Hello,

We sell robot parts from a catalogue, mostly to university labs that build legged robots. We want to add a quasi-direct drive joint actuator for hips and knees: motor, low-ratio gearing, angle sensing and driver in one round case. We expect to make 4,000 a year.

It should give 40 N·m continuously and 120 N·m at peak, with 700 W from a 48 V battery and 200 rpm unloaded. The output turns without end. A landing leg puts up to 5,000 N across the output face and 1,250 N along the axis. The leg must yield when pushed, and you should be able to turn it by hand with the power off. Backlash should stay under 15 arcmin, and the joint must know its output angle at power-on without moving.

Please keep it within 135 mm diameter, 65 mm length and 1.6 kg. It works indoors among dust and drips, to IP52. Our link keeps the front mounting face below 70 °C.

The links exist already. The fixed link is a ring with a 90 mm opening and ten M4 screws on a 106 mm circle. The moving link has twelve equal positions on a 35.86 mm circle: every fourth takes a 6 mm dowel standing 3 mm out of the actuator, and the other nine take M5 screws. On test rigs the case is held by its rear instead, by ten M4 screws on a 100 mm circle round an 85 mm opening, for short runs up to 40 N·m. The harness ends in an XT30 power plug and a two-pole JST GH plug for CAN at 1 Mbit/s.

We are a turning and milling shop with a small assembly bench. We can pay for small moulds and dies, but not for tools the size of the case. Our assemblers have presses and fixtures, but shouldn't have to measure parts and choose shims.

Regards

**Design reasoning**

## What a landing leg asks of the joint

At 40 N·m, 700 W means 17.5 rad/s, or 167 rpm. The 5,000 N acts at the output face, so it also tilts the output. Yielding to a push calls for little rotor inertia behind a low ratio. Length decides where the gears can go, and the dowel circle is fixed.

## Where the gears go

| Choice | Taken | Alternative, and why it loses |
|---|---|---|
| Gear position | planetary stage inside the stator, 56 mm overall | In front of the motor: the 13.5 mm ring gear adds to the length, 69.5 mm. A 115 mm stator could be 4.1 mm shorter, but 65.4 mm is still over. |
| Ratio | 9:1, one stage | 6:1 needs half as much motor again: about 240 g more, 1.66 kg. A 50:1 strain-wave gear needs 9/50 of the motor torque, but even with a rotor shortened to match, the output feels (50/9)² × 9/50 = 5.6 times the inertia. |
| Rotor | outside the stator | Inside, the air gap's radius falls from 50 to about 44.5 mm and torque by a fifth. It would fit, but uses about 4.5 of the 9 mm of spare length. |
| Output bearing | one crossed roller bearing | Two 7 mm ball bearings side by side: the overhung load puts 5,000 × 14/7 = 10 kN on the front one, rated about 7 kN, and their preload needs setting. |

The length adds up as cover 5.8, driver room 7.7, drum 33.5, plate rim 5, flange 1 and dowels 3: 56 mm.

## Dowels that carry the planets

Every place on the 35.86 mm circle lies under a dowel or an M5 hole. A separate planet pin behind an M5 hole would have 3.2 mm of flange to sit in. So the three dowels are the planet pins, 6 × 34, seated in all 13.5 mm of the flange.

This fixes the centre distance at 17.93 mm. Module 0.7 with 11, 39 and 88 teeth gives 1 + 88/11 = 9, and profile shifts of 0.42, 0.25 and 1.53 bring both meshes to that distance.

At peak each pin carries 120/(3 × 0.01793) = 2,230 N. Overhung from the flange it would see 2,230 × 6.75/21.2 = 710 MPa and bend 0.05 mm at its end, as much as the play at the sun. A rear carrier supports the other end, and the stress falls to 2,230 × 13.5/(8 × 21.2) = 178 MPa. Three 2.5 mm dowels bring the rear half's share to the flange: 60/(3 × 0.0215) = 930 N each.

Tooth play is 0.05 mm at the sun and 0.075 mm at the ring gear, so the flange moves 0.125/2/17.93 rad = 12 arcmin.

## The motor round the gearbox

The 100 × 80 × 17 mm stator sits on a hub that is one piece with the front plate. The ring gear is pressed into the same hub, and a knurl takes its 107 N·m. Heat from the stator reaches the mounting face without crossing a bolted joint.

Outward come a 0.55 mm air gap, 42 magnets 2.2 mm thick and a steel ring of 109 mm. Ring and magnets weigh about 166 g, so from them the output feels 0.166 × 0.053² × 81 = 0.038 kg·m².

The motor must give 40/9 = 4.4 N·m at rated and 13.3 N·m at peak torque. That takes an estimated 27 and 90 A (19 and 64 A rms). Hot copper loss at rated torque is 3 × 19² × 0.08 Ω × 1.4 = 121 W. With an estimated 0.37 K/W to the link, the winding reaches 70 + 45 = 115 °C; its class allows 130 °C.

## One bearing for the leg

The 50 × 66 × 8 bearing's middle lies 7.5 mm behind the face. Its equivalent static load is 5,000 + 2 × 37,500/57 + 0.44 × 1,250 = 6.9 kN, against a rating of 9.8 kN. It stands 0.2 mm out of its seat, so the retainer always clamps it. A lock ring holds the inner ring. Neither needs shims.

The rotor runs in two small sealed bearings 23.5 mm apart, one in the flange and one in the gear cover.

## Knowing the angle at power-on

One magnetic encoder reads the rotor, which repeats every 40° of output. A second reads a wheel geared 32:36, which makes eight turns in nine rotor turns. Comparing the two gives the output turn. The wheel's play of about 1.6° is harmless against a margin of 20°. A rod from the output through the sun would also work, but it would come out on the axis, where the rotor's own magnet sits.

## Leads round a spinning rotor

The winding's leads leave at the front, and the board is at the rear. A moulded duct takes them over the rotor, down the drum wall and under the disc, 0.8 mm clear of the rotor's side. They end in pins that plug into the board, so nobody solders inside the closed case. No cable crosses the moving joint.

The MOSFETs lie against the driver cover through a thermal pad. The power socket faces sideways, the CAN socket rearward.

## Pieces and how they are made

At 4,000 a year, and without case-sized tools, the case is machined from bar.

| Pieces | Material | Process and what it asks |
|---|---|---|
| Drum, front plate, retainer, driver cover | 6061-T6 | turned, milled, black anodised; round pocket corners |
| Gear cover | 6061-T6 | turned, milled |
| Output flange, rear carrier | 7075-T6 | turned, milled, reamed as a pair |
| Rotor disc | 7075-T6 | turned, milled, spline broached; room for chips |
| Rotor ring | mild steel S235 | turned, zinc plated |
| Sun, planets | 16MnCr5 | hobbed, carburised, ground; run-out for the hob |
| Ring gear | 42CrMo4 | turned, broached right through |
| Lock ring; encoder spindle | 303 stainless; brass | turned, milled |
| Encoder pinion, wheel | acetal, PA6 | moulded, with sunk gates |
| Lead duct | PBT-GF30 | moulded, with draft and a slide |
| Socket seal; CAN seal | silicone | moulded; die-cut |
| Driver board | FR4 | etched, placed, soldered |

Stator, magnets, bearings, needle cages, pins, screws, contacts, connectors and chips are bought.

## Order on the bench

1. Flange: pins, dowels, small bearing, output bearing, lock ring.
2. Plate: ring gear, stator, flange, retainer.
3. From behind: sun, planets, rear carrier, grease, gear cover, rear bearing.
4. Rotor, lowered in a guide against the magnets' pull and pressed onto the sun. Then duct and leads.
5. Drum, encoder wheel, board, cover.

The board comes out after six cover screws and four of its own. The gears can be reached only by pressing off the rotor.

## Check against the brief

| Target | Verdict |
|---|---|
| 135 × 65 mm, 1.6 kg | met: 120 × 56 mm, 1.42 kg |
| 40 N·m continuous, 700 W | torque to be tested, winding estimated at 115 °C; lasting power missed, see XT30 plug |
| 120 N·m peak | to be tested with a hot winding, whose loss leaves about 2 of the plug's 30 A, enough for 2 × 48/120 = 0.8 rad/s |
| 200 rpm at 48 V | to be tested; back-EMF estimated under 45 V |
| 5,000 and 1,250 N | bearing has a static factor of 1.4, where ISO 76 advises at least 1.5 for rollers, and 3 under shock: not shown to be enough, so its maker must allow this load or a larger bearing go in; whole joint to be tested |
| Backlash under 15 arcmin | to be tested; 12 from the teeth, and up to 2.9 more from the needles, less what the pressed hub closes; the loosest needles would add 4.6 and could reach 16.6, so the cages are bought with needles at most 2 µm under size: (10.015 − 6.004 − 2 × 1.998)/17.93 rad = 2.9 arcmin; the total of 14.9 leaves out the tolerances of teeth and planet bores, which must be worked out together with the hub's closing, and the teeth thinned less if it passes 15 |
| Turns by hand, yields | to be tested |
| Angle at power-on | met by the 8:9 gearing |
| Endless turning | met: no stop, and no cable across the joint |
| JST GH plug, CAN at 1 Mbit/s | plug met; bus to be tested |
| 40 N·m on the rig | to be tested; 40/0.05/10 = 80 N on each rear screw; the stator's heat must then leave through the drum, and how long a run may last has to be worked out |
| IP52 | to be tested |
| Link patterns | met at both links; the rig also needs a ring, which is to come loose in the box but isn't in the model yet: a plate thicker than about 2 mm would foul the power plug, whose port ends 9.2 mm behind the rear face. The ring, turned and milled from 6061-T6, is 10 mm thick, 85 mm inside and 115 mm outside, with ten 4.5 mm holes on a 100 mm circle and, 5 mm off the middle between two of them, a 12 mm notch right through for the plug; the rig's screws must be 10 mm longer |
| XT30 plug | missed at full power: (700 + 121)/48 = 17 A against 15 A lasting. The controller holds 15 A on average, and allows up to 30 A only briefly, since the loss at peak torque alone takes 1,344/48 = 28 A. That leaves at most 15 × 48 − 121 = 599 W lasting; is that enough, or may the harness take a larger plug? |
| Small tools, no measuring | met; flange and rear carrier must stay a pair |

Weak spots, still open:

- Peak torque is brief. Loss rises to 121 × (90/27)² = 1.3 kW, which heats 90 g of copper by about 39 K/s, and the controller cuts the current at 130 °C. From 115 °C that takes 15/39 = 0.4 s, too quick for the thermistor, so the controller must also reckon the copper's heat from the current. How long must a peak last?
- The sun's flanks bear an estimated 1,920 MPa at peak. Ratio and dowel circle leave no room for a larger sun. Case-hardened flanks endure about 1,500 MPa, so their life at peak must be calculated before release; how many peaks should the joint last?
- There is no brake, so the leg drops when power is cut. That I don't accept, and a safe descent is still missed: whenever power or current is cut, the driver must short the windings on a small charge of its own, so that the leg sinks slowly; the size of that charge, sinking speed, braking current and drag by hand have to be worked out and tested.

Not yet in the model that follows:

- Shorted windings: release waits for these.
- Rig ring: so far only a note at the drum's rear holes; it needs its own drawing.

design.py (build123d, millimetres) builds the pieces and their assembly, and ends with product, the parts list, where each made piece names the folder of its shop programs. Its other words: bodies: what moves as one, the first standing still; joins: how the copies of a body hold; joints: a tree, each at 0 in the pose drawn; couples: gears, screws, belts and cables; cables: drawn only; order: each copy with the way it comes from, and how far; show: about six seconds of the product at work; stands: false if it is held, hung or bolted down; mounted: what a wall, door or bench holds; planet: wheels on a carrier; part_of: the larger machine; carries: the load of its use; yearly: how many are made in a year; spec: the ratings, loads, sizes and flows of such a product; drives: what moves each axis; tools: tool points with their payload; tolerances: datums, sizes and fits that matter, by piece. Part 1 of 2:

FILE: design.py
"""Quasi-direct drive joint actuator: 42-pole outer-rotor motor, 9:1 planetary stage in the stator, two encoders, driver."""
import math

from build123d import *


# ---- Fits, edges and screws
PRESS = 0.02  # a shaft is this much larger than its hole
HEAVY_PRESS = 0.09  # the same under the thin ring of the rotor
HUB_PRESS = 0.06  # the same on both sides of the hub, which lies between ring gear and stator
RING_PRESS = 0.01  # the same on the rings of bearings; the small inner ring on the sun's journal takes half
SLIP = 0.04  # a spigot is this much smaller than its bore
CASE_SLIP = 0.1  # the same on the large spigot of the case
GLUE, RETAINING, BEDDING = 0.05, 0.025, 0.2  # play for epoxy, retaining compound and silicone
SQUEEZE = 0.3  # rubber is this much larger, a side, than its room
BREAK = 0.3
LEAD_IN = 0.5
M2, M2_5, M4, M5 = 2, 2.5, 4, 5
PITCH = {M2: 0.4, M2_5: 0.45, M4: 0.7, M5: 0.8}
CLEAR = {M2: 2.2, M2_5: 2.7}

# ---- Bearings: bore, outside, width, shoulder of the inner ring
# The output bearing has a static rating of 9.8 kN; 5 kN across the face with 1.25 kN of thrust count as 6.9 kN on it
OUT_BORE, OUT_OD, OUT_W, OUT_SHOULDER = 50, 66, 8, 55  # crossed rollers, CRBS 508 V UU
NOSE_BORE, NOSE_OD, NOSE_W, NOSE_SHOULDER = 8, 19, 6, 10  # 698-2RS
TAIL_BORE, TAIL_OD, TAIL_W, TAIL_SHOULDER = 12, 21, 5, 14.9  # 6801-2RS
IDLER_BORE, IDLER_OD, IDLER_W, IDLER_SHOULDER = 3, 7, 3, 4.3  # 683
IDLER_SEAT_D = IDLER_OD + RETAINING
NIP = 0.2  # the output bearing stands this far out of its seat, so that the retainer clamps even the narrowest one on the lip

# ---- Front plate with the stator's hub; its origin is on the mounting land
CASE_D = 120
PLATE_RIM, GROOVE_D, GROOVE_DEPTH = 5, 95, 1
PLATE_T, PLATE_WEB, PLATE_ISLAND_T, PLATE_ISLAND_D = 7.7, 4.5, 6.5, 85
RECESS_DEPTH, SEAT_LIP_D, SEAT_LIP_T = 2.5, 61, 2
SEAT_DEPTH = RECESS_DEPTH + OUT_W
PLATE_H = SEAT_DEPTH + SEAT_LIP_T
HUB_COLLAR_D, HUB_COLLAR_DEPTH, HUB_MOUTH = 82.5, 10, 1.5  # the hub ends this far behind the ring gear
KEY_R, KEY_DEPTH, KEY_PLAY, KEY_ANGLE = 3, 1.2, 0.1, 270  # a groove in the hub takes the tab of the stator
SPIGOT_D, PLATE_POCKET_D, MOUNT_BOSS_D = 111, 108, 7
MOUNT_PCD, MOUNT_COUNT, MOUNT_DEPTH = 106, 10, 6
RIM_PCD, INNER_PCD, SCREW_COUNT, SCREW_ANGLE = 115, 70, 12, 12.5
FACE_HEAD_D, SINK_D, SINK_WALL = 4.7, 5.3, 0.4  # ISO 14581 M2.5 heads lie in a countersink with a short straight wall
HEAD_SINK = SINK_WALL + (SINK_D - FACE_HEAD_D) / 2
RIM_SCREW_L, INNER_SCREW_L, M2_5_DEPTH = 10, 8, 6.4
SMALL_FILLET, LARGE_FILLET = 3.2, 5.2  # pocket corners

# ---- Bearing retainer; its origin is on its underside
RETAINER_D, RETAINER_BORE, RETAINER_T, RETAINER_BEVEL = 81, 58, 3, 1

# ---- Gear cover; its origin is on its underside, and heights count from there
GEAR_COVER_D, GEAR_COVER_PCD, GEAR_COVER_RIM, GEAR_COVER_FLOOR = 82, 75.5, 1.8, 1
GEAR_CUP_D, GEAR_CUP_BORE, GEAR_RELIEF_D, GEAR_RELIEF_DEPTH = 52, 49.4, 66, 2
TAIL_BOSS_D, TAIL_LIP_D = 23, 18.6
RUNNING_GAP = 0.5  # from the cover to the carrier before it and the rotor behind it

# ---- Case drum; its origin is on its rear face
DRUM_H, DRUM_BEVEL = 33.5, 1
DRUM_ROOM_D, DRUM_BAND, FLOOR_T = 116, 9, 1.5
REAR_PCD, REAR_DEPTH, REAR_BOSS_D, REAR_BOSS_H, FLOOR_POCKET_D = 100, 5, 8, 6.6, 110
FLOOR_EYE_D, PAD_D, PAD_H, IDLER_LIP_D = 21.5, 44, 2.5, 6
NECK_D, NECK_H, ROOM_D, REBATE_D, REBATE_H = 75, 7.7, 71, 73, 1
COVER_PCD, COVER_SCREWS, LUG_D, M2_DEPTH = 69, 6, 5.2, 5.2
BOARD_PCD, BOARD_ANGLES = 62, (30, 150, 210, 330)
CHANNEL_W, CHANNEL_D, TROUGH_W, TROUGH_L, TROUGH_FLOOR = 20, 116.8, 30, 12, 1  # way of the lead duct
SLOT_W, SLOT_L, SLOT_Y, SLOT_PLAY = 18.8, 10.2, 29.2, 0.3  # the duct's plug passes the floor
PORT_W, PORT_SILL = 16, 1.5  # the port of the power plug runs down into the cover by its sill

# ---- Driver cover; its origin is on its outer face
COVER_H, COVER_FLOOR, COVER_HEAD_D, COVER_SINK = 5.8, 1.9, 4.48, 0.1  # ISO 10642 M2 heads
CAN_WINDOW_PLAY, CAN_WINDOW_R = 0.6, 1.6

# ---- Planetary stage, 1 + 88 / 11 = 9; the shifts put the planets on the dowels' circle
# The sun's flanks bear 1110 MPa at rated torque and 1920 at peak, the ring gear's 320 and 550
MODULE, PRESSURE_ANGLE, THINNING = 0.7, 20, 0.025
RING_THINNING = 0.05  # more, as the hub closes the ring gear a little
SUN_TEETH, PLANET_TEETH, RING_TEETH, PLANETS = 11, 39, 88, 3
SUN_SHIFT, PLANET_SHIFT, RING_SHIFT = 0.42, 0.25, 1.53
SUN_TIP_D, PLANET_TIP_D, RING_TIP_D, RING_FORM_D, RING_ROOT_D = 9.55, 28.9, 62.4, 64.9, 65.25
RATIO = 1 + RING_TEETH / SUN_TEETH
RING_D, RING_W, PLANET_W = 71, 13.5, 13
RING_KNURL = 6  # a straight knurl on the ring gear's rear cuts into the hub, and takes the 107 N m of reaction
CAGE_D, SHIM_D, SHIM_T = 10, 12, 0.2  # needle cage K6x10x13 and DIN 988 shim
CAGE_PLAY = 0.015  # the needles run on an m6 pin, so the planet's bore is ground this much over the cage's size
PLANET_BORE = CAGE_D + CAGE_PLAY
LIGHTENING_D, LIGHTENING_PCD, LIGHTENING_COUNT = 4, 18, 8
SPLINE_D, SPLINE_BORE, SPLINE_L, CHIP_ROOM = 9, 7.3, 10, 2.5  # the sun's teeth run on, shortened, as the rotor's spline
SUN_NECK_D, SUN_NECK_L, SUN_TAPER_L = 6.4, 2.3, 1.7  # the hob runs out between teeth and journal
CENTRE_HOLE_D = 2.4

# ---- Output flange; its origin is on the output face
OUTPUT_PCD, OUTPUT_STEP, OUTPUT_DEPTH, OUTPUT_ANGLE = 35.86, 30, 9, 71
PIN_D, PIN_PROUD = 6, 3
PIN_L, OUTPUT_DRILL = 34, 10.3  # the dowels are the planets' pins, and are pressed into both halves of the carrier
FLANGE_PROUD, DISH_D, DISH_DEPTH, DISH_BLEND, EYE_D, NOSE_DEPTH = 1, 25.5, 1.5, 0.8, 16, 4
COLLAR_D, COLLAR_DEPTH = 54.6, 2
FLANGE_T = FLANGE_PROUD + PLATE_H
OUT_SEAT_D = OUT_BORE - SLIP / 2  # the inner ring slides on, since the flange swells into it when warm
LOCK_D, LOCK_T, LOCK_PITCH, LOCK_RELIEF_D, LOCK_RELIEF_W = 59, SEAT_LIP_T, 0.5, 49.2, 1  # lock ring M50 x 0.5
LOCK_PINS, LOCK_PIN_D, LOCK_PIN_DEPTH, LOCK_PIN_PCD = 4, 2, 1.2, 55  # holes for a pin spanner
POST_D, POST_BORE, PLANET_ROOM_D, CARRIER_T, CARRIER_BORE = 48, 27, 30, 4, 23.8
POST_PCD, POST_THREAD, CARRIER_SCREW_L = 34, 7, 10
DOWEL_PCD, DOWEL_D, DOWEL_L, DOWEL_DEPTH = 43, 2.5, 10, 6.5  # a dowel in each post takes the rear carrier's share of the torque
DOWEL_DRILL, REAM_STOCK = 7.3, 0.2
DOWEL_ANGLES = (60, 175, 300)  # one is out of step, so that the two halves go together only as they were reamed

# ---- Motor
STATOR_D, STATOR_BORE, STACK, SLOTS = 100, 80, 17, 36
YOKE, TOOTH_W, SHOE_W, SHOE_T = 2.2, 3.8, 6.8, 1
COIL_SIDE, COIL_END, COIL_L, BUS_R, BUS_W, BUS_H = 1.65, 2.2, 6.1, 45, 3, 2.5
POLES, AIR_GAP, MAGNET_W, MAGNET_T = 42, 0.55, 6.4, 2.2
ROTOR_D, ROTOR_SPIGOT = 109, 2.5
ROTOR_BORE = STATOR_D + 2 * (AIR_GAP + MAGNET_T)
DISC_T, DISC_H, DISC_RIM_BORE, DISC_COLLAR_D, DISC_WELL_D = 2, 7, 102, 14.4, 27
DISC_STEP_D, DISC_STEP, DISC_EDGE_D, DISC_EDGE = 53.4, 2.1, 90, 2.7  # the disc rises over the lead duct and the rear bosses
DISC_HUB_D, DISC_CONE_D, DISC_CONE_H = 15, 42, 2.5
DISC_SWELL = 0.015  # the pressed-in sun widens the disc's nose, which is made this much smaller and bonded into its bearing
COMB_H, COMB_GAP = 1.5, MAGNET_W + 2 * GLUE  # fingers that space the magnets and take their torque
SPOKES, SPOKE_W, WINDOW_ID, WINDOW_OD = 6, 8, 36, 88

# ---- Encoder gears: eight turns of the wheel to nine of the rotor tell the output angle
ENC_MODULE, PINION_TEETH, WHEEL_TEETH, ENC_W, ENC_THINNING = 0.5, 32, 36, 2.5, 0.05
ENC_PLAY = 0.2  # the moulded gears swell on their seats and with heat
ENC_X = ENC_MODULE * (PINION_TEETH + WHEEL_TEETH) / 2 + ENC_PLAY
PINION_BORE, WHEEL_BORE, FLAT_DEPTH, PLASTIC_PRESS = 11, 9, 0.5, 0.08  # both seats are knurled
SPINDLE_RIM_D, SPINDLE_RIM_T, SPINDLE_COLLAR_D, ENC_GAP = 10.5, 0.5, 4.2, 0.5
GATE_X, GATE_WELL_D, GATE_WELL_DEPTH, GATE_WELL_DRAFT = 6.2, 1.5, 0.6, 10  # the gate's stub lies sunk in the gear's free face
ENC_MAGNET_D, ENC_MAGNET_T, VENT_D = 6, 2, 4

# ---- Driver
BOARD_D, BOARD_T, BOARD_NOTCH_R = 70, 1.6, 6.2
BRIDGE_PITCH, FET_PITCH, FET_Y, FET_T = 13, 6.2, 19.5, 1
THERMAL_T = 1.75  # the pad is squeezed by a quarter
POWER_X, POWER_MOUTH_Y, POWER_W, POWER_H = -5, -35, 9.9, 5.2  # XT30PW-M
POWER_PITCH, POWER_LEGS, POWER_HOLE_D, TAB_PITCH, TAB_Y, TAB_HOLE_D = 5, 13.1, 1.9, 11, 3.1, 1  # its pins and solder tabs
SEAL_BACK_Y, SEAL_FLANGE = -30.5, 2
CAN_X, CAN_Y, CAN_W, CAN_L, CAN_H = 7, -26, 5.75, 4.25, 4.05  # JST GH, flush in the cover, so that its plug's latch stands free
CAN_SEAL_WEB, CAN_SEAL_T, CAN_SEAL_R = 3, 3, 3  # squeezed by a quarter between board and cover

# ---- Motor leads, and the duct that takes them round the rotor; its origin is on the axis, level with the trough
LEAD_D, SENSE_D, THERMISTOR_L, THERMISTOR_T = 2, 0.6, 4, 0.5
LEAD_Y, LEAD_LOW, LEAD_BEND, LACED_PITCH = 57.2, 1, 6, 2.6  # their middle at the wall and over the trough
PLUG_PITCH, PHASE_Y, SENSE_Y, FAN_FROM_Y, FAN_TO_Y = 6, 27.5, 31.7, 35, 49  # they fan out to their pins
PHASE_PIN, SENSE_PIN = (4, 3, 3), (2, 1, 0.8)  # diameters of body, pin and the socket's solder tail
PIN_HEAD_L, PIN_TIP_L, SOCKET_H, TAIL_PLAY = 4, 5.5, 6.2, 0.2
DUCT_WALL, DUCT_RIB, DUCT_BORE_W, DUCT_BACK_Y, DUCT_DRAFT, PLUG_SKIRT = 0.9, 1.2, 7.6, 57.7, 0.6, 2
EAR_X, EAR_Y, EAR_D, EAR_H = 12, 30.4, 5, 4.7
DUCT_SCREW_D, DUCT_SCREW_L, DUCT_PILOT_D, DUCT_CLEAR_D = 2.2, 5, 1.8, 2.4
DUCT_GAP_W = DUCT_BORE_W + 0.4  # in the plate's spigot
GROOVE_H = LEAD_LOW + LEAD_D / 2
DUCT_H = GROOVE_H + DUCT_WALL
BEND_Y = LEAD_Y - LEAD_BEND

# ---- Heights above the floor
Z_DRUM = COVER_H + NECK_H
Z_TROUGH = Z_DRUM + TROUGH_FLOOR
Z_LAND = Z_DRUM + DRUM_H + PLATE_RIM
Z_RETAINER = Z_LAND - RECESS_DEPTH
Z_FLANGE = Z_LAND + FLANGE_PROUD
Z_RING = Z_LAND - PLATE_H - RING_W
Z_HUB_END = Z_RING - HUB_MOUTH
Z_PLANET = Z_RING + (RING_W - PLANET_W) / 2
Z_CARRIER = Z_RING - CARRIER_T
Z_GEAR_COVER = Z_CARRIER - RUNNING_GAP - GEAR_COVER_FLOOR
Z_NOSE = Z_FLANGE - NOSE_DEPTH - NOSE_W
Z_STACK = Z_LAND - HUB_COLLAR_DEPTH - STACK
Z_DISC = Z_STACK - DISC_H
Z_TAIL = Z_DISC + DISC_T
Z_SUN = Z_TAIL + TAIL_W - SPLINE_L
Z_PAD = Z_DRUM - PAD_H
Z_ENC = Z_PAD - ENC_GAP - ENC_W
Z_BOARD = COVER_H - BOARD_T
Z_BUS_TOP = Z_STACK + STACK + COIL_END - BREAK + BUS_H
SUN_L, SUN_TEETH_L = Z_NOSE + NOSE_W - Z_SUN, Z_RING + RING_W - Z_SUN

# ---- Angles at which the teeth mesh
PLANET_SPINS = [angle * (1 - RING_TEETH / PLANET_TEETH) for angle in range(OUTPUT_ANGLE, 360, 360 // PLANETS)]
ROTOR_ANGLE = OUTPUT_ANGLE * RATIO
WHEEL_ANGLE = (180 - ROTOR_ANGLE * PINION_TEETH) / WHEEL_TEETH

ON_BASE = (Align.CENTER, Align.CENTER, Align.MIN)
HANGING = (Align.CENTER, Align.CENTER, Align.MAX)


def polar(radius, angle):
    return radius * math.cos(math.radians(angle)), radius * math.sin(math.radians(angle))


def bolt_circle(pcd, count, start=0):
    return [polar(pcd / 2, start + 360 * k / count) for k in range(count)]


# ---- Patterns, each in its piece's own frame
MOUNT_HOLES = bolt_circle(MOUNT_PCD, MOUNT_COUNT)
REAR_HOLES = bolt_circle(REAR_PCD, MOUNT_COUNT)
RIM_HOLES = bolt_circle(RIM_PCD, SCREW_COUNT, SCREW_ANGLE)
INNER_HOLES = bolt_circle(INNER_PCD, SCREW_COUNT, SCREW_ANGLE)
GEAR_COVER_HOLES = bolt_circle(GEAR_COVER_PCD, COVER_SCREWS)
KEY_SPOT = polar(STATOR_BORE / 2 - KEY_DEPTH + KEY_R, KEY_ANGLE)
COVER_HOLES = bolt_circle(COVER_PCD, COVER_SCREWS)
BOARD_HOLES = [polar(BOARD_PCD / 2, angle) for angle in BOARD_ANGLES]
EAR_HOLES = [(-EAR_X, EAR_Y), (EAR_X, EAR_Y)]
PIN_HOLES = bolt_circle(OUTPUT_PCD, PLANETS)
POST_HOLES = bolt_circle(POST_PCD, PLANETS, 180 / PLANETS)
DOWEL_HOLES = [polar(DOWEL_PCD / 2, angle) for angle in DOWEL_ANGLES]
LOCK_HOLES = bolt_circle(LOCK_PIN_PCD, LOCK_PINS)
OUTPUT_HOLES = [polar(OUTPUT_PCD / 2, angle) for angle in range(0, 360, OUTPUT_STEP) if angle % (360 // PLANETS)]
LIGHTENING_HOLES = bolt_circle(LIGHTENING_PCD, LIGHTENING_COUNT)
FET_SPOTS = [(phase * BRIDGE_PITCH + side * FET_PITCH / 2, FET_Y) for phase in (-1, 0, 1) for side in (-1, 1)]
LEAD_PADS = [(phase * PLUG_PITCH, PHASE_Y) for phase in (-1, 0, 1)]
SENSE_PADS = [(side * PLUG_PITCH / 2, SENSE_Y) for side in (-1, 1)]
POWER_PADS = [(POWER_X + side * POWER_PITCH / 2, POWER_MOUTH_Y + POWER_LEGS) for side in (-1, 1)]
POWER_TABS = [(POWER_X + side * TAB_PITCH / 2, POWER_MOUTH_Y + TAB_Y) for side in (-1, 1)]
PLANET_AXES = bolt_circle(OUTPUT_PCD, PLANETS, OUTPUT_ANGLE)


def chamfered(*corners):
    """Points of a half section from its corners, (diameter, z) or (diameter, z, chamfer)."""
    spots, points = [Vector(corner[0] / 2, corner[1]) for corner in corners], []
    for k, (corner, spot) in enumerate(zip(corners, spots)):
        neighbours = spots[k - 1], spots[(k + 1) % len(spots)]
        points += [spot + (other - spot).normalized() * corner[2] for other in neighbours] if len(corner) > 2 else [spot]
    return [(point.X, point.Y) for point in points]


def half_section(points):
    with BuildSketch(Plane.XZ) as section:
        Polygon(*points, align=None)
    return section.sketch


def from_above(spots, z):
    return [Location((x, y, z)) for x, y in spots]


def from_below(spots, z):
    return [Location((x, y, z), (180, 0, 0)) for x, y in spots]


def drill_point(d):
    """Length of the 140 degree point of a drill."""
    return d / 2 * math.tan(math.radians(20))


def tap_drill_depth(size, depth):
    return depth + 2 * PITCH[size]


def blind_hole(d, depth):
    with BuildPart() as hole:
        revolve(half_section(chamfered((0, 0), (d, 0), (d, -depth), (0, -depth - drill_point(d)))), Axis.Z)
    return hole.part


def tapped_hole(size, depth):
    with BuildPart() as hole:
        Cylinder(size / 2, depth, align=HANGING)
        add(blind_hole(size - PITCH[size], tap_drill_depth(size, depth)))
    return hole.part


def mounting_drill_depth(depth):
    return depth + 1.6 * PITCH[M4]


def mounting_hole(depth):
    """M4 with a flat floor, blind so that neither dirt nor a long screw gets to the rotor."""
    with BuildPart() as hole:
        Cylinder(M4 / 2, depth, align=HANGING)
        Cylinder((M4 - PITCH[M4]) / 2, mounting_drill_depth(depth), align=HANGING)
    return hole.part


def sunk_seat():
    with BuildPart() as seat:
        revolve(half_section(chamfered((0, 0), (SINK_D, 0), (SINK_D, -SINK_WALL), (0, -SINK_WALL - SINK_D / 2))), Axis.Z)
    return seat.part


def lugged_room(d, lugs, lug_d, corner):
    """A round pocket with screw lugs standing in from its wall."""
    with BuildSketch() as room:
        Circle(d / 2)
        for x, y in lugs:
            with Locations(Location((x, y), math.degrees(math.atan2(y, x)))):
                Circle(lug_d / 2, mode=Mode.SUBTRACT)
                Rectangle(d / 4, lug_d, align=(Align.MIN, Align.CENTER), mode=Mode.SUBTRACT)
        offset(amount=-corner)
        offset(amount=corner)
    return room.sketch


def flank(module, teeth, shift, thinning, from_d, to_d, steps=4):
    """An involute flank as (radius, degrees from the middle of the tooth)."""
    alpha = math.radians(PRESSURE_ANGLE)
    base = module * teeth * math.cos(alpha)
    half = (math.pi / 2 + 2 * shift * math.tan(alpha) - thinning / module) / teeth + math.tan(alpha) - alpha
    first, last = (math.sqrt(max(d / base, 1) ** 2 - 1) for d in (from_d, to_d))
    rolls = [first + (last - first) * k / steps for k in range(steps + 1)]
    return [(base / 2 * math.hypot(1, roll), math.degrees(half - roll + math.atan(roll))) for roll in rolls]


def spur_outline(module, teeth, shift, thinning, tip_d):
    """A spur gear with round roots and a tooth on +X."""
    root_d, step = module * (teeth - 2.5 + 2 * shift), 360 / teeth
    side = flank(module, teeth, shift, thinning, root_d + 0.4 * module, tip_d)
    rising, falling = [polar(r, -angle) for r, angle in side], [polar(r, angle) for r, angle in reversed(side)]
    with BuildSketch() as gear:
        with BuildLine(mode=Mode.PRIVATE) as tooth:
            Spline(*rising)
            ThreePointArc(rising[-1], (tip_d / 2, 0), falling[0])
            Spline(*falling)
            ThreePointArc(falling[-1], polar(root_d / 2, step / 2), polar(side[0][0], step - side[0][1]))
        make_face([edge.rotate(Axis.Z, k * step) for k in range(teeth) for edge in tooth.edges()])
    return gear.sketch


# ======== Case

DRUM_SECTION = chamfered(
    (SPIGOT_D, DRUM_H, BREAK), (CASE_D, DRUM_H, LEAD_IN), (CASE_D, 0, DRUM_BEVEL), (NECK_D, 0),
    (NECK_D, REBATE_H - NECK_H), (REBATE_D - SLIP, REBATE_H - NECK_H), (REBATE_D - SLIP, -NECK_H, BREAK),
    (BOARD_PCD - LUG_D - 1, -NECK_H), (BOARD_PCD - LUG_D - 1, -PAD_H), (FLOOR_EYE_D, -PAD_H), (FLOOR_EYE_D, FLOOR_T, LEAD_IN),
    (REAR_PCD - 2 * REAR_BOSS_D, FLOOR_T), (REAR_PCD - REAR_BOSS_D - 1, REAR_BOSS_H), (SPIGOT_D, REAR_BOSS_H))


def floor_pocket():
    return lugged_room(FLOOR_POCKET_D, REAR_HOLES, REAR_BOSS_D, LARGE_FILLET)


def driver_room():
    return lugged_room(ROOM_D, COVER_HOLES + BOARD_HOLES, LUG_D, SMALL_FILLET)


def lead_channel():
    with BuildSketch() as channel:
        with Locations((0, CHANNEL_D / 2)):
            Rectangle(CHANNEL_W, 2 * CHANNEL_W)
        Circle(CHANNEL_D / 2, mode=Mode.INTERSECT)
        fillet(channel.vertices(), LARGE_FILLET)
    return channel.sketch


def lead_trough():
    with BuildSketch() as trough:
        with Locations((0, EAR_Y)):
            RectangleRounded(TROUGH_W, TROUGH_L, LARGE_FILLET)
            Rectangle(CHANNEL_W, CHANNEL_W, align=(Align.CENTER, Align.MIN))
        add(lead_channel())
    return trough.sketch


def lead_slot(inset=0):
    with BuildSketch() as slot:
        with Locations((0, SLOT_Y)):
            RectangleRounded(SLOT_W - 2 * inset, SLOT_L - 2 * inset, SMALL_FILLET - inset)
    return slot.sketch


def make_case_drum():
    with BuildPart() as drum:
        revolve(half_section(DRUM_SECTION), Axis.Z)
        # The wall is relieved under the band that takes the rim screws
        with Locations((0, 0, REAR_BOSS_H)):
            Cylinder(DRUM_ROOM_D / 2, DRUM_H - DRUM_BAND - REAR_BOSS_H, align=ON_BASE, mode=Mode.SUBTRACT)
        with BuildSketch(Plane.XY.offset(FLOOR_T)):
            add(floor_pocket())
        extrude(amount=REAR_BOSS_H, mode=Mode.SUBTRACT)
        # Way of the lead duct, which lets the drum go on in one position only
        with BuildSketch(Plane.XY.offset(TROUGH_FLOOR)):
            add(lead_trough())
        extrude(amount=DRUM_H, mode=Mode.SUBTRACT)
        extrude(lead_slot(), FLOOR_T, mode=Mode.SUBTRACT)
        # Driver room with the port of the power plug
        with BuildSketch():
            add(driver_room())
            Circle(PAD_D / 2, mode=Mode.SUBTRACT)
        extrude(amount=-NECK_H, mode=Mode.SUBTRACT)
        with Locations((POWER_X, -ROOM_D / 2)):
            Box(PORT_W, NECK_H, NECK_H, align=HANGING, mode=Mode.SUBTRACT)
        with Locations(from_below([(ENC_X, 0)], -PAD_H)):
            CounterBoreHole(IDLER_LIP_D / 2, IDLER_SEAT_D / 2, IDLER_W, PAD_H + FLOOR_T)
        # Rear mounting face: 10 x M4 on PCD 100. On the rig a loose ring 10 thick goes between, with a notch 12 wide for the power plug
        with Locations(from_below(REAR_HOLES, 0)):
            add(mounting_hole(REAR_DEPTH), mode=Mode.SUBTRACT)
        with Locations(from_above(RIM_HOLES, DRUM_H)):
            add(tapped_hole(M2_5, M2_5_DEPTH), mode=Mode.SUBTRACT)
        with Locations(from_below(COVER_HOLES + BOARD_HOLES, -NECK_H)):
            add(tapped_hole(M2, M2_DEPTH), mode=Mode.SUBTRACT)
        with Locations(EAR_HOLES):
            Hole(DUCT_CLEAR_D / 2)
    return drum.part


HUB_END = Z_HUB_END - Z_LAND
PLATE_SECTION = chamfered(
    (GROOVE_D, 0, LEAD_IN), (CASE_D, 0, LEAD_IN), (CASE_D, -PLATE_RIM, BREAK), (SPIGOT_D - CASE_SLIP, -PLATE_RIM),
    (SPIGOT_D - CASE_SLIP, -PLATE_T, BREAK), (HUB_COLLAR_D, -PLATE_T), (HUB_COLLAR_D, -HUB_COLLAR_DEPTH),
    (STATOR_BORE + HUB_PRESS, -HUB_COLLAR_DEPTH), (STATOR_BORE + HUB_PRESS, HUB_END, LEAD_IN), (RING_D, HUB_END, BREAK),
    (RING_D, -PLATE_H), (SEAT_LIP_D, -PLATE_H), (SEAT_LIP_D, -SEAT_DEPTH),
    (OUT_OD - RING_PRESS, -SEAT_DEPTH), (OUT_OD - RING_PRESS, -RECESS_DEPTH - NIP, BREAK),
    (RETAINER_D + 0.2, -RECESS_DEPTH - NIP), (RETAINER_D + 0.2, -GROOVE_DEPTH), (GROOVE_D, -GROOVE_DEPTH))


def plate_pocket():
    return lugged_room(PLATE_POCKET_D, MOUNT_HOLES, MOUNT_BOSS_D, SMALL_FILLET)


def make_front_plate():
    """One piece with the hub that carries the stator outside and the ring gear inside, so heat and torque cross no joint."""
    with BuildPart() as plate:
        revolve(half_section(PLATE_SECTION), Axis.Z)
        # Room for the end turns, between the bosses of the mounting holes
        with BuildSketch(Plane.XY.offset(-PLATE_WEB)):
            add(plate_pocket())
            Circle(PLATE_ISLAND_D / 2, mode=Mode.SUBTRACT)
        extrude(amount=-PLATE_T, mode=Mode.SUBTRACT)
        with BuildSketch(Plane.XY.offset(-PLATE_ISLAND_T)):
            Circle(PLATE_ISLAND_D / 2)
            Circle(HUB_COLLAR_D / 2, mode=Mode.SUBTRACT)
        extrude(amount=-PLATE_T, mode=Mode.SUBTRACT)
        # The stator's tab runs in this groove, and puts its leads at the gap in the spigot
        with Locations(from_above([KEY_SPOT], -HUB_COLLAR_DEPTH)):
            Cylinder(KEY_R, HUB_COLLAR_DEPTH + STACK, align=HANGING, mode=Mode.SUBTRACT)
        with Locations((0, SPIGOT_D / 2, -PLATE_RIM)):
            Box(DUCT_GAP_W, DUCT_GAP_W, PLATE_T, align=HANGING, mode=Mode.SUBTRACT)
        # Case mounting face: 10 x M4 on PCD 106
        with Locations(MOUNT_HOLES):
            add(mounting_hole(MOUNT_DEPTH), mode=Mode.SUBTRACT)
        # The rim screws' seats nick the edge
        with Locations(RIM_HOLES):
            Hole(CLEAR[M2_5] / 2)
            add(sunk_seat(), mode=Mode.SUBTRACT)
        with Locations(from_above(INNER_HOLES, -RECESS_DEPTH - NIP)):
            add(tapped_hole(M2_5, M2_5_DEPTH), mode=Mode.SUBTRACT)
        with Locations(from_below(GEAR_COVER_HOLES, HUB_END)):
            add(tapped_hole(M2, M2_DEPTH), mode=Mode.SUBTRACT)
    return plate.part


RETAINER_SECTION = chamfered(
    (RETAINER_BORE, RETAINER_T, RETAINER_BEVEL), (RETAINER_D, RETAINER_T, LEAD_IN), (RETAINER_D, 0, BREAK), (SEAT_LIP_D, 0),
    (SEAT_LIP_D, BREAK), (RETAINER_BORE, BREAK))


def make_bearing_retainer():
    with BuildPart() as retainer:
        revolve(half_section(RETAINER_SECTION), Axis.Z)
        with Locations(from_above(INNER_HOLES, RETAINER_T)):
            Hole(CLEAR[M2_5] / 2)
            add(sunk_seat(), mode=Mode.SUBTRACT)
    return retainer.part


GEAR_COVER_SEAT = Z_HUB_END - Z_GEAR_COVER
GEAR_COVER_H = GEAR_COVER_SEAT + HUB_MOUTH - 0.1
GEAR_COVER_BACK, TAIL_LIP_Z = GEAR_COVER_SEAT - GEAR_COVER_RIM, Z_TAIL + TAIL_W - Z_GEAR_COVER
GEAR_COVER_SECTION = chamfered(
    (TAIL_LIP_D, GEAR_COVER_H), (RING_D - SLIP, GEAR_COVER_H, BREAK), (RING_D - SLIP, GEAR_COVER_SEAT), (GEAR_COVER_D, GEAR_COVER_SEAT),
    (GEAR_COVER_D, GEAR_COVER_BACK, BREAK), (GEAR_CUP_D, GEAR_COVER_BACK), (GEAR_CUP_D, 0, BREAK), (TAIL_OD + RETAINING, 0, BREAK),
    (TAIL_OD + RETAINING, TAIL_LIP_Z), (TAIL_LIP_D, TAIL_LIP_Z))


def make_gear_cover():
    """Shuts the grease in behind the carrier, holds the ring gear in, and carries the rotor's sealed rear bearing."""
    with BuildPart() as cover:
        revolve(half_section(GEAR_COVER_SECTION), Axis.Z)
        # Rooms of the planets' teeth and of the rear carrier
        for d, floor in ((GEAR_RELIEF_D, GEAR_COVER_H - GEAR_RELIEF_DEPTH), (GEAR_CUP_BORE, GEAR_COVER_FLOOR)):
            with BuildSketch(Plane.XY.offset(floor)):
                Circle(d / 2)
                Circle(TAIL_BOSS_D / 2, mode=Mode.SUBTRACT)
            extrude(amount=GEAR_COVER_H, mode=Mode.SUBTRACT)
        with Locations(from_below(GEAR_COVER_HOLES, GEAR_COVER_BACK)):
            CounterSinkHole(CLEAR[M2] / 2, COVER_HEAD_D / 2 + COVER_SINK, counter_sink_angle=90)
    return cover.part


COVER_LIP_H = COVER_H + REBATE_H - 0.2
COVER_SECTION = chamfered(
    (REBATE_D, COVER_LIP_H, 0.2), (NECK_D, COVER_LIP_H, 0.2), (NECK_D, 0, BREAK), (0, 0), (0, COVER_FLOOR),
    (COVER_PCD - LUG_D - 1, COVER_FLOOR), (COVER_PCD - LUG_D - 1, COVER_H), (REBATE_D, COVER_H))


def cover_room():
    return lugged_room(ROOM_D, COVER_HOLES, LUG_D, SMALL_FILLET)


def can_window():
    with BuildSketch() as window:
        with Locations((CAN_X, CAN_Y)):
            RectangleRounded(CAN_W + 2 * CAN_WINDOW_PLAY, CAN_L + 2 * CAN_WINDOW_PLAY, CAN_WINDOW_R)
    return window.sketch


def make_driver_cover():
    with BuildPart() as cover:
        revolve(half_section(COVER_SECTION), Axis.Z)
        with BuildSketch(Plane.XY.offset(COVER_FLOOR)):
            add(cover_room())
        extrude(amount=COVER_H, mode=Mode.SUBTRACT)
        # Sill of the power plug's port, and window of the signal plug
        with Locations((POWER_X, -ROOM_D / 2, COVER_H - PORT_SILL)):
            Box(PORT_W, NECK_H, COVER_H, align=ON_BASE, mode=Mode.SUBTRACT)
        extrude(can_window(), COVER_FLOOR, mode=Mode.SUBTRACT)
        with Locations(from_below(COVER_HOLES, 0)):
            CounterSinkHole(CLEAR[M2] / 2, COVER_HEAD_D / 2 + COVER_SINK, counter_sink_angle=90)
    return cover.part


def make_socket_seal():
    """Fills the port round the power socket; its origin is on the axis, on top of the board."""
    before = (Align.CENTER, Align.MAX)
    with BuildPart() as seal:
        with BuildSketch(Plane.XY.offset(-PORT_SILL - SQUEEZE)):
            Circle(NECK_D / 2)
            Circle(BOARD_D / 2 - SQUEEZE, mode=Mode.SUBTRACT)
            with Locations((POWER_X, 0)):
                Rectangle(PORT_W + 2 * SQUEEZE, NECK_D, align=before, mode=Mode.INTERSECT)
        extrude(amount=PORT_SILL + NECK_H + 2 * SQUEEZE)
        # Its back lies on the board and is wider than the port, so a plug can't pull it out
        with BuildSketch():
            add(driver_room())
            offset(amount=SQUEEZE)
            with Locations((POWER_X, SEAL_BACK_Y)):
                Rectangle(PORT_W + 2 * SEAL_FLANGE, NECK_D, align=before, mode=Mode.INTERSECT)
        extrude(amount=NECK_H + SQUEEZE)
        # It grips the socket, and leaves room for the plug before it
        for y, grip in ((0, SQUEEZE), (POWER_MOUTH_Y, 0)):
            with Locations((POWER_X, y)):
                Box(POWER_W - 2 * grip, NECK_D, POWER_H - grip, align=(*before, Align.MIN), mode=Mode.SUBTRACT)
    return seal.part


def make_can_seal():
    """A frame round the signal socket, between board and cover."""
    with BuildPart() as seal:
        with BuildSketch():
            RectangleRounded(CAN_W + 2 * CAN_SEAL_WEB, CAN_L + 2 * CAN_SEAL_WEB, CAN_SEAL_R)
            Rectangle(CAN_W - SQUEEZE, CAN_L - SQUEEZE, mode=Mode.SUBTRACT)
        extrude(amount=CAN_SEAL_T)
    return seal.part


DUCT_TOP, HOOD_Z = Z_LAND - PLATE_RIM - Z_TROUGH, Z_BUS_TOP - LEAD_BEND - Z_TROUGH
GROOVE_R = LEAD_BEND - LEAD_D / 2
HOOD_R = GROOVE_R - DUCT_WALL


def duct_inside(top):
    """The room that the duct leaves the rotor, seen along X; the roof over the leads has draft."""
    wall_y, start_y = BEND_Y + HOOD_R, SLOT_Y - SLOT_L / 2
    rise = (wall_y - start_y) * math.tan(math.radians(DUCT_DRAFT))
    with BuildSketch() as inside:
        Polygon((0, DUCT_H), (start_y, DUCT_H), (wall_y, DUCT_H + rise), (wall_y, top), (0, top), align=None)
        fillet(inside.vertices().group_by(Axis.X)[-1].sort_by(Axis.Y)[0], HOOD_R)
    return inside.sketch


def fan_plan(margin, start_y):
    """The leads' way seen from above, from their pins to the wall."""
    wide, narrow = SLOT_W / 2 - SLOT_PLAY - DUCT_RIB + margin, DUCT_BORE_W / 2 + margin
    side = [(wide, start_y), (wide, FAN_FROM_Y + margin), (narrow, FAN_TO_Y), (narrow, CASE_D / 2)]
    with BuildSketch() as plan:
        Polygon(*side, *[(-x, y) for x, y in reversed(side)], align=None)
    return plan.sketch


def make_lead_duct():
    """A wall between the rotor and the five leads, from the winding to their plug. The leads lie in its open back."""
    corner = (Align.MIN, Align.MIN)
    with BuildPart(mode=Mode.PRIVATE) as groove:
        with BuildSketch(Plane.YZ):
            Rectangle(CASE_D / 2, DUCT_TOP, align=corner)
            with Locations((BEND_Y + GROOVE_R, GROOVE_H)):
                RectangleRounded(CASE_D, HOOD_Z + GROOVE_R - GROOVE_H, GROOVE_R, align=(Align.MAX, Align.MIN), mode=Mode.SUBTRACT)
        extrude(amount=SLOT_W, both=True)
        extrude(fan_plan(0, FAN_FROM_Y), DUCT_TOP, mode=Mode.INTERSECT)
    with BuildPart() as duct:
        with BuildSketch(Plane.YZ) as side:
            Rectangle(DUCT_BACK_Y, DUCT_TOP, align=corner)
            fillet(side.vertices().group_by(Axis.X)[-1].sort_by(Axis.Y)[0], DUCT_BACK_Y - BEND_Y)
            add(duct_inside(DUCT_TOP), mode=Mode.SUBTRACT)
        extrude(amount=SLOT_W, both=True)
        with BuildSketch():
            add(fan_plan(DUCT_RIB, SLOT_Y))
            add(lead_slot(SLOT_PLAY))
            with Locations((0, EAR_Y)):
                SlotCenterToCenter(2 * EAR_X, EAR_D)
        extrude(amount=DUCT_TOP, mode=Mode.INTERSECT)
        add(groove.part, mode=Mode.SUBTRACT)
        # The hood reaches over the rim of the rotor
        with BuildSketch(Plane.YZ):
            with Locations((BEND_Y, HOOD_Z)):
                Circle(GROOVE_R)
                Circle(HOOD_R, mode=Mode.SUBTRACT)
                Rectangle(GROOVE_R, GROOVE_R, align=corner, mode=Mode.INTERSECT)
        extrude(amount=DUCT_BORE_W / 2, both=True)
        # The plug's tapered skirt finds the slot in the floor, and two screws hold its ears against the push of the board
        extrude(lead_slot(SLOT_PLAY), -PLUG_SKIRT, taper=5)
        with Locations(EAR_HOLES):
            Cylinder(EAR_D / 2, EAR_H, align=ON_BASE)
            Hole(DUCT_PILOT_D / 2)
        # A pocket for each pin, open toward its lead
        with BuildSketch(Plane.XY.offset(GROOVE_H)):
            for spots, (body_d, _, _), lead_d in ((LEAD_PADS, PHASE_PIN, LEAD_D), (SENSE_PADS, SENSE_PIN, SENSE_D)):
                with Locations(spots):
                    Circle((body_d + BEDDING) / 2)
                    Rectangle(max(lead_d + BEDDING, 1), FAN_FROM_Y - spots[0][1], align=(Align.CENTER, Align.MIN))
        extrude(amount=-GROOVE_H - PLUG_SKIRT, mode=Mode.SUBTRACT)
    return duct.part


# ======== Gearbox

OUT_SEAT_Z = -FLANGE_PROUD - RECESS_DEPTH
FLANGE_SECTION = chamfered(
    (DISH_D, 0, BREAK), (OUT_BORE, 0, LEAD_IN), (OUT_BORE, -COLLAR_DEPTH, BREAK), (COLLAR_D, -COLLAR_DEPTH, BREAK), (COLLAR_D, OUT_SEAT_Z),
    (OUT_SEAT_D, OUT_SEAT_Z), (OUT_SEAT_D, -FLANGE_T, BREAK), (POST_D, -FLANGE_T), (POST_D, -FLANGE_T - RING_W),
    (POST_BORE, -FLANGE_T - RING_W), (POST_BORE, -FLANGE_T), (NOSE_OD + RETAINING, -FLANGE_T, LEAD_IN),
    (NOSE_OD + RETAINING, -NOSE_DEPTH), (EYE_D, -NOSE_DEPTH), (EYE_D, -DISH_DEPTH, BREAK), (DISH_D, -DISH_DEPTH, DISH_BLEND))


def make_output_flange():
    """The front half of the planet carrier, with three posts that reach back between the planets."""
    with BuildPart() as flange:
        revolve(half_section(FLANGE_SECTION), Axis.Z)
        # The lock ring's thread runs out into a relief under the bearing
        with BuildSketch(Plane.XY.offset(LOCK_T - FLANGE_T)):
            Circle(COLLAR_D / 2)
            Circle(LOCK_RELIEF_D / 2, mode=Mode.SUBTRACT)
        extrude(amount=LOCK_RELIEF_W, mode=Mode.SUBTRACT)
        with Locations(from_above(PIN_HOLES, -FLANGE_T)):
            Cylinder(PLANET_ROOM_D / 2, RING_W, align=HANGING, mode=Mode.SUBTRACT)
        with Locations(PIN_HOLES):
            CounterSinkHole((PIN_D - PRESS) / 2, PIN_D / 2 + BREAK, counter_sink_angle=90)
        # Output face: 9 x M5 on PCD 35.86, blind to keep the grease in
        with Locations(OUTPUT_HOLES):
            CounterSinkHole(M5 / 2, M5 / 2 + 0.1, OUTPUT_DEPTH, 90)
            Hole((M5 - PITCH[M5]) / 2, OUTPUT_DRILL)
        with Locations(from_below(POST_HOLES, -FLANGE_T - RING_W)):
            add(tapped_hole(M2_5, POST_THREAD), mode=Mode.SUBTRACT)
        with Locations(from_below(DOWEL_HOLES, -FLANGE_T - RING_W)):
            CounterSinkHole((DOWEL_D - PRESS) / 2, DOWEL_D / 2 + BREAK, DOWEL_DEPTH, 90)
            add(blind_hole(DOWEL_D - REAM_STOCK, DOWEL_DRILL), mode=Mode.SUBTRACT)
    return flange.part


LOCK_SECTION = chamfered(
    (OUT_BORE, LOCK_T), (COLLAR_D, LOCK_T), (LOCK_D, LOCK_T - LEAD_IN), (LOCK_D, 0, BREAK), (OUT_BORE, 0))


def make_lock_ring():
    """Clamps the output bearing's inner ring against the flange's collar."""
    with BuildPart() as ring:
        revolve(half_section(LOCK_SECTION), Axis.Z)
        with Locations(LOCK_HOLES):
            Cylinder(LOCK_PIN_D / 2, LOCK_PIN_DEPTH, align=ON_BASE, mode=Mode.SUBTRACT)
    return ring.part


def tube_section(d, bore, width, edge=BREAK):
    return chamfered((bore, width, edge), (d, width, edge), (d, 0, edge), (bore, 0, edge))


CARRIER_SECTION = tube_section(POST_D, CARRIER_BORE, CARRIER_T)


def make_rear_carrier():
    with BuildPart() as carrier:
        revolve(half_section(CARRIER_SECTION), Axis.Z)
        for spots, d in ((PIN_HOLES, PIN_D), (DOWEL_HOLES, DOWEL_D)):
            with Locations(from_above(spots, CARRIER_T)):
                CounterSinkHole((d - PRESS) / 2, d / 2 + BREAK, counter_sink_angle=90)
        with Locations(from_below(POST_HOLES, 0)):
            CounterSinkHole(CLEAR[M2_5] / 2, FACE_HEAD_D / 2 + COVER_SINK, counter_sink_angle=90)
    return carrier.part


def tooth_space(side, root_d, middle):
    """One space of an inner gear as three runs of three points: flank, root, flank."""
    outward, inward = [polar(r, middle - angle) for r, angle in side], [polar(r, middle + angle) for r, angle in reversed(side)]
    return outward, [outward[-1], polar(root_d / 2, middle), inward[0]], inward


def inner_teeth(side, root_d, teeth):
    """The hollow of an inner gear with round roots and a space on +X."""
    step = 360 / teeth
    runs, following = tooth_space(side, root_d, 0), tooth_space(side, root_d, step)
    with BuildSketch() as hollow:
        with BuildLine(mode=Mode.PRIVATE) as space:
            for run in runs:
                ThreePointArc(*run)
            Line(runs[-1][-1], following[0][0])
        make_face([edge.rotate(Axis.Z, k * step) for k in range(teeth) for edge in space.edges()])
    return hollow.sketch


RING_FORM = flank(MODULE, RING_TEETH, RING_SHIFT, -RING_THINNING, RING_TIP_D, RING_FORM_D, 2), RING_ROOT_D, RING_TEETH
SPLINE_FORM = flank(MODULE, SUN_TEETH, SUN_SHIFT, 0, SPLINE_BORE, SPLINE_D, 2), SPLINE_D, SUN_TEETH


def make_ring_gear():
    """No hole weakens its rim, and it may go into the hub at any angle."""
    with BuildPart() as ring:
        revolve(half_section(tube_section(RING_D + HUB_PRESS, RING_TIP_D - 2, RING_W)), Axis.Z)
        extrude(inner_teeth(*RING_FORM), RING_W, mode=Mode.SUBTRACT)
    return ring.part


def make_planet_gear():
    with BuildPart() as planet:
        extrude(spur_outline(MODULE, PLANET_TEETH, PLANET_SHIFT, THINNING, PLANET_TIP_D), PLANET_W)
        Hole(PLANET_BORE / 2)
        with Locations(LIGHTENING_HOLES):
            Hole(LIGHTENING_D / 2)
    return planet.part


JOURNAL_D, JOURNAL_Z = NOSE_BORE + RING_PRESS / 2, SUN_TEETH_L + SUN_NECK_L + SUN_TAPER_L


def sun_section(stock=0):
    """Journal, neck, gear and spline; `stock` is left on the journal for grinding."""
    journal_d, spline_d = JOURNAL_D + stock, SPLINE_D + PRESS
    return chamfered(
        (0, SUN_L), (journal_d, SUN_L, BREAK), (journal_d, JOURNAL_Z), (SUN_NECK_D, SUN_TEETH_L + SUN_NECK_L), (SUN_NECK_D, SUN_TEETH_L),
        (SUN_TIP_D, SUN_TEETH_L, BREAK), (SUN_TIP_D, SPLINE_L), (spline_d, SPLINE_L), (spline_d, 0, LEAD_IN), (0, 0))


def make_sun_gear():
    """One hardened shaft from the rotor's spline to the journal in the flange centre. It goes in before the planets."""
    with BuildPart() as sun:
        revolve(half_section(sun_section()), Axis.Z)
        with BuildSketch():
            Circle(SUN_TIP_D)
            add(spur_outline(MODULE, SUN_TEETH, SUN_SHIFT, THINNING, SUN_TIP_D + 0.1), mode=Mode.SUBTRACT)
        extrude(amount=SUN_TEETH_L, mode=Mode.SUBTRACT)
        with Locations((0, 0, SUN_L)):
            Cone(0, CENTRE_HOLE_D / 2, CENTRE_HOLE_D / 2, align=HANGING, mode=Mode.SUBTRACT)
    return sun.part


# ======== Rotor and encoder drive

DISC_END, SPLINE_Z, DISC_NOSE_Z = Z_ENC - Z_DISC, Z_SUN - Z_DISC, DISC_T + TAIL_W
DISC_NOSE_D, CHIP_ROOM_D = TAIL_BORE - RETAINING - DISC_SWELL, SPLINE_D + 0.4
DISC_SECTION = chamfered(
    (DISC_RIM_BORE, DISC_H + COMB_H), (ROTOR_BORE + HEAVY_PRESS, DISC_H + COMB_H, LEAD_IN), (ROTOR_BORE + HEAVY_PRESS, DISC_H - ROTOR_SPIGOT),
    (ROTOR_D - 1, DISC_H - ROTOR_SPIGOT), (ROTOR_D - 1, DISC_EDGE, BREAK), (DISC_EDGE_D, DISC_EDGE), (DISC_EDGE_D - 1, DISC_STEP),
    (DISC_STEP_D + 1.6 + 2 * DISC_STEP, DISC_STEP), (DISC_STEP_D + 1.6, 0), (DISC_CONE_D, 0), (DISC_HUB_D, -DISC_CONE_H),
    (DISC_HUB_D, DISC_END + ENC_W, LEAD_IN), (PINION_BORE + PLASTIC_PRESS, DISC_END + ENC_W),
    (PINION_BORE + PLASTIC_PRESS, DISC_END, BREAK), (ENC_MAGNET_D + GLUE, DISC_END), (ENC_MAGNET_D + GLUE, DISC_END + ENC_MAGNET_T),
    (VENT_D, DISC_END + ENC_MAGNET_T), (VENT_D, SPLINE_Z - CHIP_ROOM), (SPLINE_BORE - 0.2, SPLINE_Z - CHIP_ROOM),
    (SPLINE_BORE - 0.2, DISC_NOSE_Z, BREAK), (DISC_RIM_BORE, DISC_NOSE_Z))

# Inside, outside and floor of the three steps round the nose that carries the rear bearing
DISC_DISHES = [(DISC_STEP_D - 1, DISC_RIM_BORE, DISC_STEP + DISC_T), (DISC_NOSE_D, DISC_STEP_D, DISC_T),
               (DISC_COLLAR_D, DISC_WELL_D, DISC_T - RUNNING_GAP)]


def disc_window():
    """The opening between two spokes."""
    with BuildSketch() as window:
        Circle(WINDOW_OD / 2)
        Circle(WINDOW_ID / 2, mode=Mode.SUBTRACT)
        with Locations((SPOKE_W / 2 / math.sin(math.pi / SPOKES), 0)):
            Polygon((0, 0), polar(WINDOW_OD, -180 / SPOKES), polar(WINDOW_OD, 180 / SPOKES), align=None, mode=Mode.INTERSECT)
        fillet([corner for corner in window.vertices() if abs(corner.Y) > 1], LARGE_FILLET)
    return window.sketch


def flat_x(bore):
    """Distance from the axis to the flat on the seat of an encoder gear."""
    return (bore + PLASTIC_PRESS) / 2 - FLAT_DEPTH


def make_rotor_disc():
    with BuildPart() as disc:
        revolve(half_section(DISC_SECTION), Axis.Z)
        for bore, d, floor in DISC_DISHES:
            with BuildSketch(Plane.XY.offset(floor)):
                Circle(d / 2)
                Circle(bore / 2, mode=Mode.SUBTRACT)
            extrude(amount=DISC_H, mode=Mode.SUBTRACT)
        nose_edges = disc.edges().filter_by(GeomType.CIRCLE).filter_by_position(Axis.Z, DISC_NOSE_Z - 0.01, DISC_NOSE_Z + 0.01)
        chamfer(nose_edges.filter_by(lambda edge: math.isclose(2 * edge.radius, DISC_NOSE_D)), BREAK)
        window = disc_window()
        with BuildSketch():
            with PolarLocations(0, SPOKES):
                add(window)
        extrude(amount=DISC_H, both=True, mode=Mode.SUBTRACT)
        with BuildSketch(Plane.XY.offset(DISC_H)):
            with PolarLocations(ROTOR_BORE / 2, POLES):
                Rectangle(COMB_GAP, COMB_GAP)
        extrude(amount=COMB_H, mode=Mode.SUBTRACT)
        with Locations((flat_x(PINION_BORE) + FLAT_DEPTH, 0, DISC_END)):
            Box(2 * FLAT_DEPTH, PINION_BORE, ENC_W, align=ON_BASE, mode=Mode.SUBTRACT)
        # The spline is centred on the sun's tips, and ends in a room for the broach's chips
        with BuildSketch(Plane.XY.offset(SPLINE_Z)):
            add(inner_teeth(*SPLINE_FORM))
        extrude(amount=SPLINE_L, mode=Mode.SUBTRACT)
        with Locations((0, 0, SPLINE_Z)):
            Cylinder(CHIP_ROOM_D / 2, CHIP_ROOM, align=HANGING, mode=Mode.SUBTRACT)
    return disc.part


ROTOR_RING_SECTION = tube_section(ROTOR_D, ROTOR_BORE, STACK + ROTOR_SPIGOT)


def make_rotor_ring():
    with BuildPart() as ring:
        revolve(half_section(ROTOR_RING_SECTION), Axis.Z)
    return ring.part


def encoder_gear(teeth, bore):
    with BuildPart() as gear:
        extrude(spur_outline(ENC_MODULE, teeth, 0, ENC_THINNING, ENC_MODULE * (teeth + 2)), ENC_W)
        with BuildSketch():
            Circle(bore / 2)
            with Locations((bore / 2, 0)):
                Rectangle(2 * FLAT_DEPTH, bore, mode=Mode.SUBTRACT)
        extrude(amount=ENC_W, mode=Mode.SUBTRACT)
        with BuildSketch():
            with Locations((GATE_X, 0)):
                Circle(GATE_WELL_D / 2)
        extrude(amount=GATE_WELL_DEPTH, taper=GATE_WELL_DRAFT, mode=Mode.SUBTRACT)
    return gear.part


def make_encoder_pinion():
    return encoder_gear(PINION_TEETH, PINION_BORE)


def make_encoder_wheel():
    return encoder_gear(WHEEL_TEETH, WHEEL_BORE)


SPINDLE_SECTION = chamfered(
    (0, ENC_W + ENC_GAP + IDLER_W), (IDLER_BORE - RETAINING, ENC_W + ENC_GAP + IDLER_W, BREAK), (IDLER_BORE - RETAINING, ENC_W + ENC_GAP),
    (SPINDLE_COLLAR_D, ENC_W + ENC_GAP), (SPINDLE_COLLAR_D, ENC_W), (WHEEL_BORE + PLASTIC_PRESS, ENC_W, BREAK),
    (WHEEL_BORE + PLASTIC_PRESS, 0), (SPINDLE_RIM_D, 0), (SPINDLE_RIM_D, -SPINDLE_RIM_T), (0, -SPINDLE_RIM_T))


def make_encoder_spindle():
    with BuildPart() as spindle:
        revolve(half_section(SPINDLE_SECTION), Axis.Z)
        with Locations((0, 0, -SPINDLE_RIM_T)):
            Cylinder((ENC_MAGNET_D + GLUE) / 2, ENC_MAGNET_T, align=ON_BASE, mode=Mode.SUBTRACT)
        with Locations((flat_x(WHEEL_BORE) + SPINDLE_RIM_D / 2, 0)):
            Box(SPINDLE_RIM_D, SPINDLE_RIM_D, 2 * ENC_W, mode=Mode.SUBTRACT)
    return spindle.part


def board_outline():
    with BuildSketch() as outline:
        Circle(BOARD_D / 2)
        with PolarLocations(NECK_D / 2, COVER_SCREWS):
            Circle(BOARD_NOTCH_R, mode=Mode.SUBTRACT)
    return outline.sketch


def make_driver_board():
    with BuildPart() as board:
        extrude(board_outline(), BOARD_T)
        for spots, d in ((BOARD_HOLES, CLEAR[M2]), (LEAD_PADS, PHASE_PIN[2] + TAIL_PLAY), (SENSE_PADS, SENSE_PIN[2] + TAIL_PLAY),
                         (POWER_PADS, POWER_HOLE_D), (POWER_TABS, TAB_HOLE_D)):
            with Locations(spots):
                Hole(d / 2)
    return board.part


# ======== Bought parts

def make_stator_stack():
    with BuildSketch() as tab:
        with Locations(KEY_SPOT):
            Circle(KEY_R - KEY_PLAY)
        Circle((STATOR_BORE + YOKE) / 2, mode=Mode.INTERSECT)
    with BuildPart() as stack:
        with BuildSketch():
            with PolarLocations(STATOR_D / 2, SLOTS):
                Rectangle(2 * SHOE_T, SHOE_W)
                Rectangle(STATOR_D - STATOR_BORE, TOOTH_W)
            Circle(STATOR_D / 2, mode=Mode.INTERSECT)
            Circle(STATOR_BORE / 2 + YOKE)
            Circle(STATOR_BORE / 2, mode=Mode.SUBTRACT)
            add(tab.sketch)
        extrude(amount=STACK)
    return stack.part


def make_stator_winding():
    """36 coils of 20 turns of 0.6 wire, AacCBbaACcbB three times in parallel, in star, with the laced ring of their connections."""
    with BuildPart() as coil:
        with BuildSketch(Plane.YZ):
            with Locations((0, STACK / 2)):
                RectangleRounded(TOOTH_W + 2 * COIL_SIDE, STACK + 2 * COIL_END, COIL_END)
                Rectangle(TOOTH_W, STACK, mode=Mode.SUBTRACT)
        extrude(amount=COIL_L)
    with BuildPart() as winding:
        with BuildSketch(Plane.XZ):
            with Locations((BUS_R, Z_BUS_TOP - BUS_H / 2 - Z_STACK)):
                RectangleRounded(BUS_W, BUS_H, LEAD_IN)
        revolve(axis=Axis.Z)
        with PolarLocations(STATOR_BORE / 2 + YOKE + BREAK, SLOTS):
            add(coil.part)
    return winding.part


def make_rotor_magnet():
    """An arc about the origin."""
    with BuildPart() as magnet:
        with BuildSketch():
            Circle(ROTOR_BORE / 2)
            Circle(ROTOR_BORE / 2 - MAGNET_T, mode=Mode.SUBTRACT)
            Rectangle(ROTOR_D, MAGNET_W, align=(Align.MIN, Align.CENTER), mode=Mode.INTERSECT)
        extrude(amount=STACK)
    return magnet.part


def make_ring(d, bore, width, edge=BREAK):
    with BuildPart() as ring:
        revolve(half_section(tube_section(d, bore, width, edge)), Axis.Z)
    return ring.part


def make_bearing(bore, d, width, shoulder_d, edge=BREAK):
    return make_ring(shoulder_d, bore, width, edge), make_ring(d, shoulder_d + 0.1, width, edge)


def make_pin(d, length, edge):
    with BuildPart() as pin:
        Cylinder(d / 2, length, align=ON_BASE)
        chamfer(pin.edges().filter_by(GeomType.CIRCLE), edge)
    return pin.part


def sunk_screw_section(size, length, head):
    return half_section(chamfered((0, 0), (head, 0), (size, (size - head) / 2), (size, -length, size / 10), (0, -length)))


def make_face_screw(length):
    """Countersunk, with a T8 recess."""
    points_d, flute_r, depth = 2.4, 0.45, 0.75
    with BuildPart() as screw:
        revolve(sunk_screw_section(M2_5, length, FACE_HEAD_D), Axis.Z)
        with BuildSketch():
            Circle(points_d / 2)
            with PolarLocations(0.55 * points_d, 6):
                Circle(flute_r, mode=Mode.SUBTRACT)
        extrude(amount=-depth, mode=Mode.SUBTRACT)
    return screw.part


def make_sunk_screw(size, length, head, key):
    with BuildPart() as screw:
        revolve(sunk_screw_section(size, length, head), Axis.Z)
        with BuildSketch():
            RegularPolygon(key / 2, 6, major_radius=False)
        extrude(amount=-0.44 * size, mode=Mode.SUBTRACT)
    return screw.part


def make_pan_screw(size, length):
    with BuildPart() as screw:
        Cylinder(size, 0.8 * size, align=ON_BASE)
        fillet(screw.edges().sort_by(Axis.Z)[-1], 0.4 * size)
        Cylinder(size / 2, length, align=HANGING)
        with BuildSketch(Plane.XY.offset(0.8 * size)):
            Rectangle(size, size / 4)
            Rectangle(size / 4, size)
        extrude(amount=-size / 2, mode=Mode.SUBTRACT)
    return screw.part


def make_block(length, width, height):
    """A chip, thermistor or pad."""
    with BuildPart() as block:
        Box(length, width, height, align=ON_BASE)
    return block.part
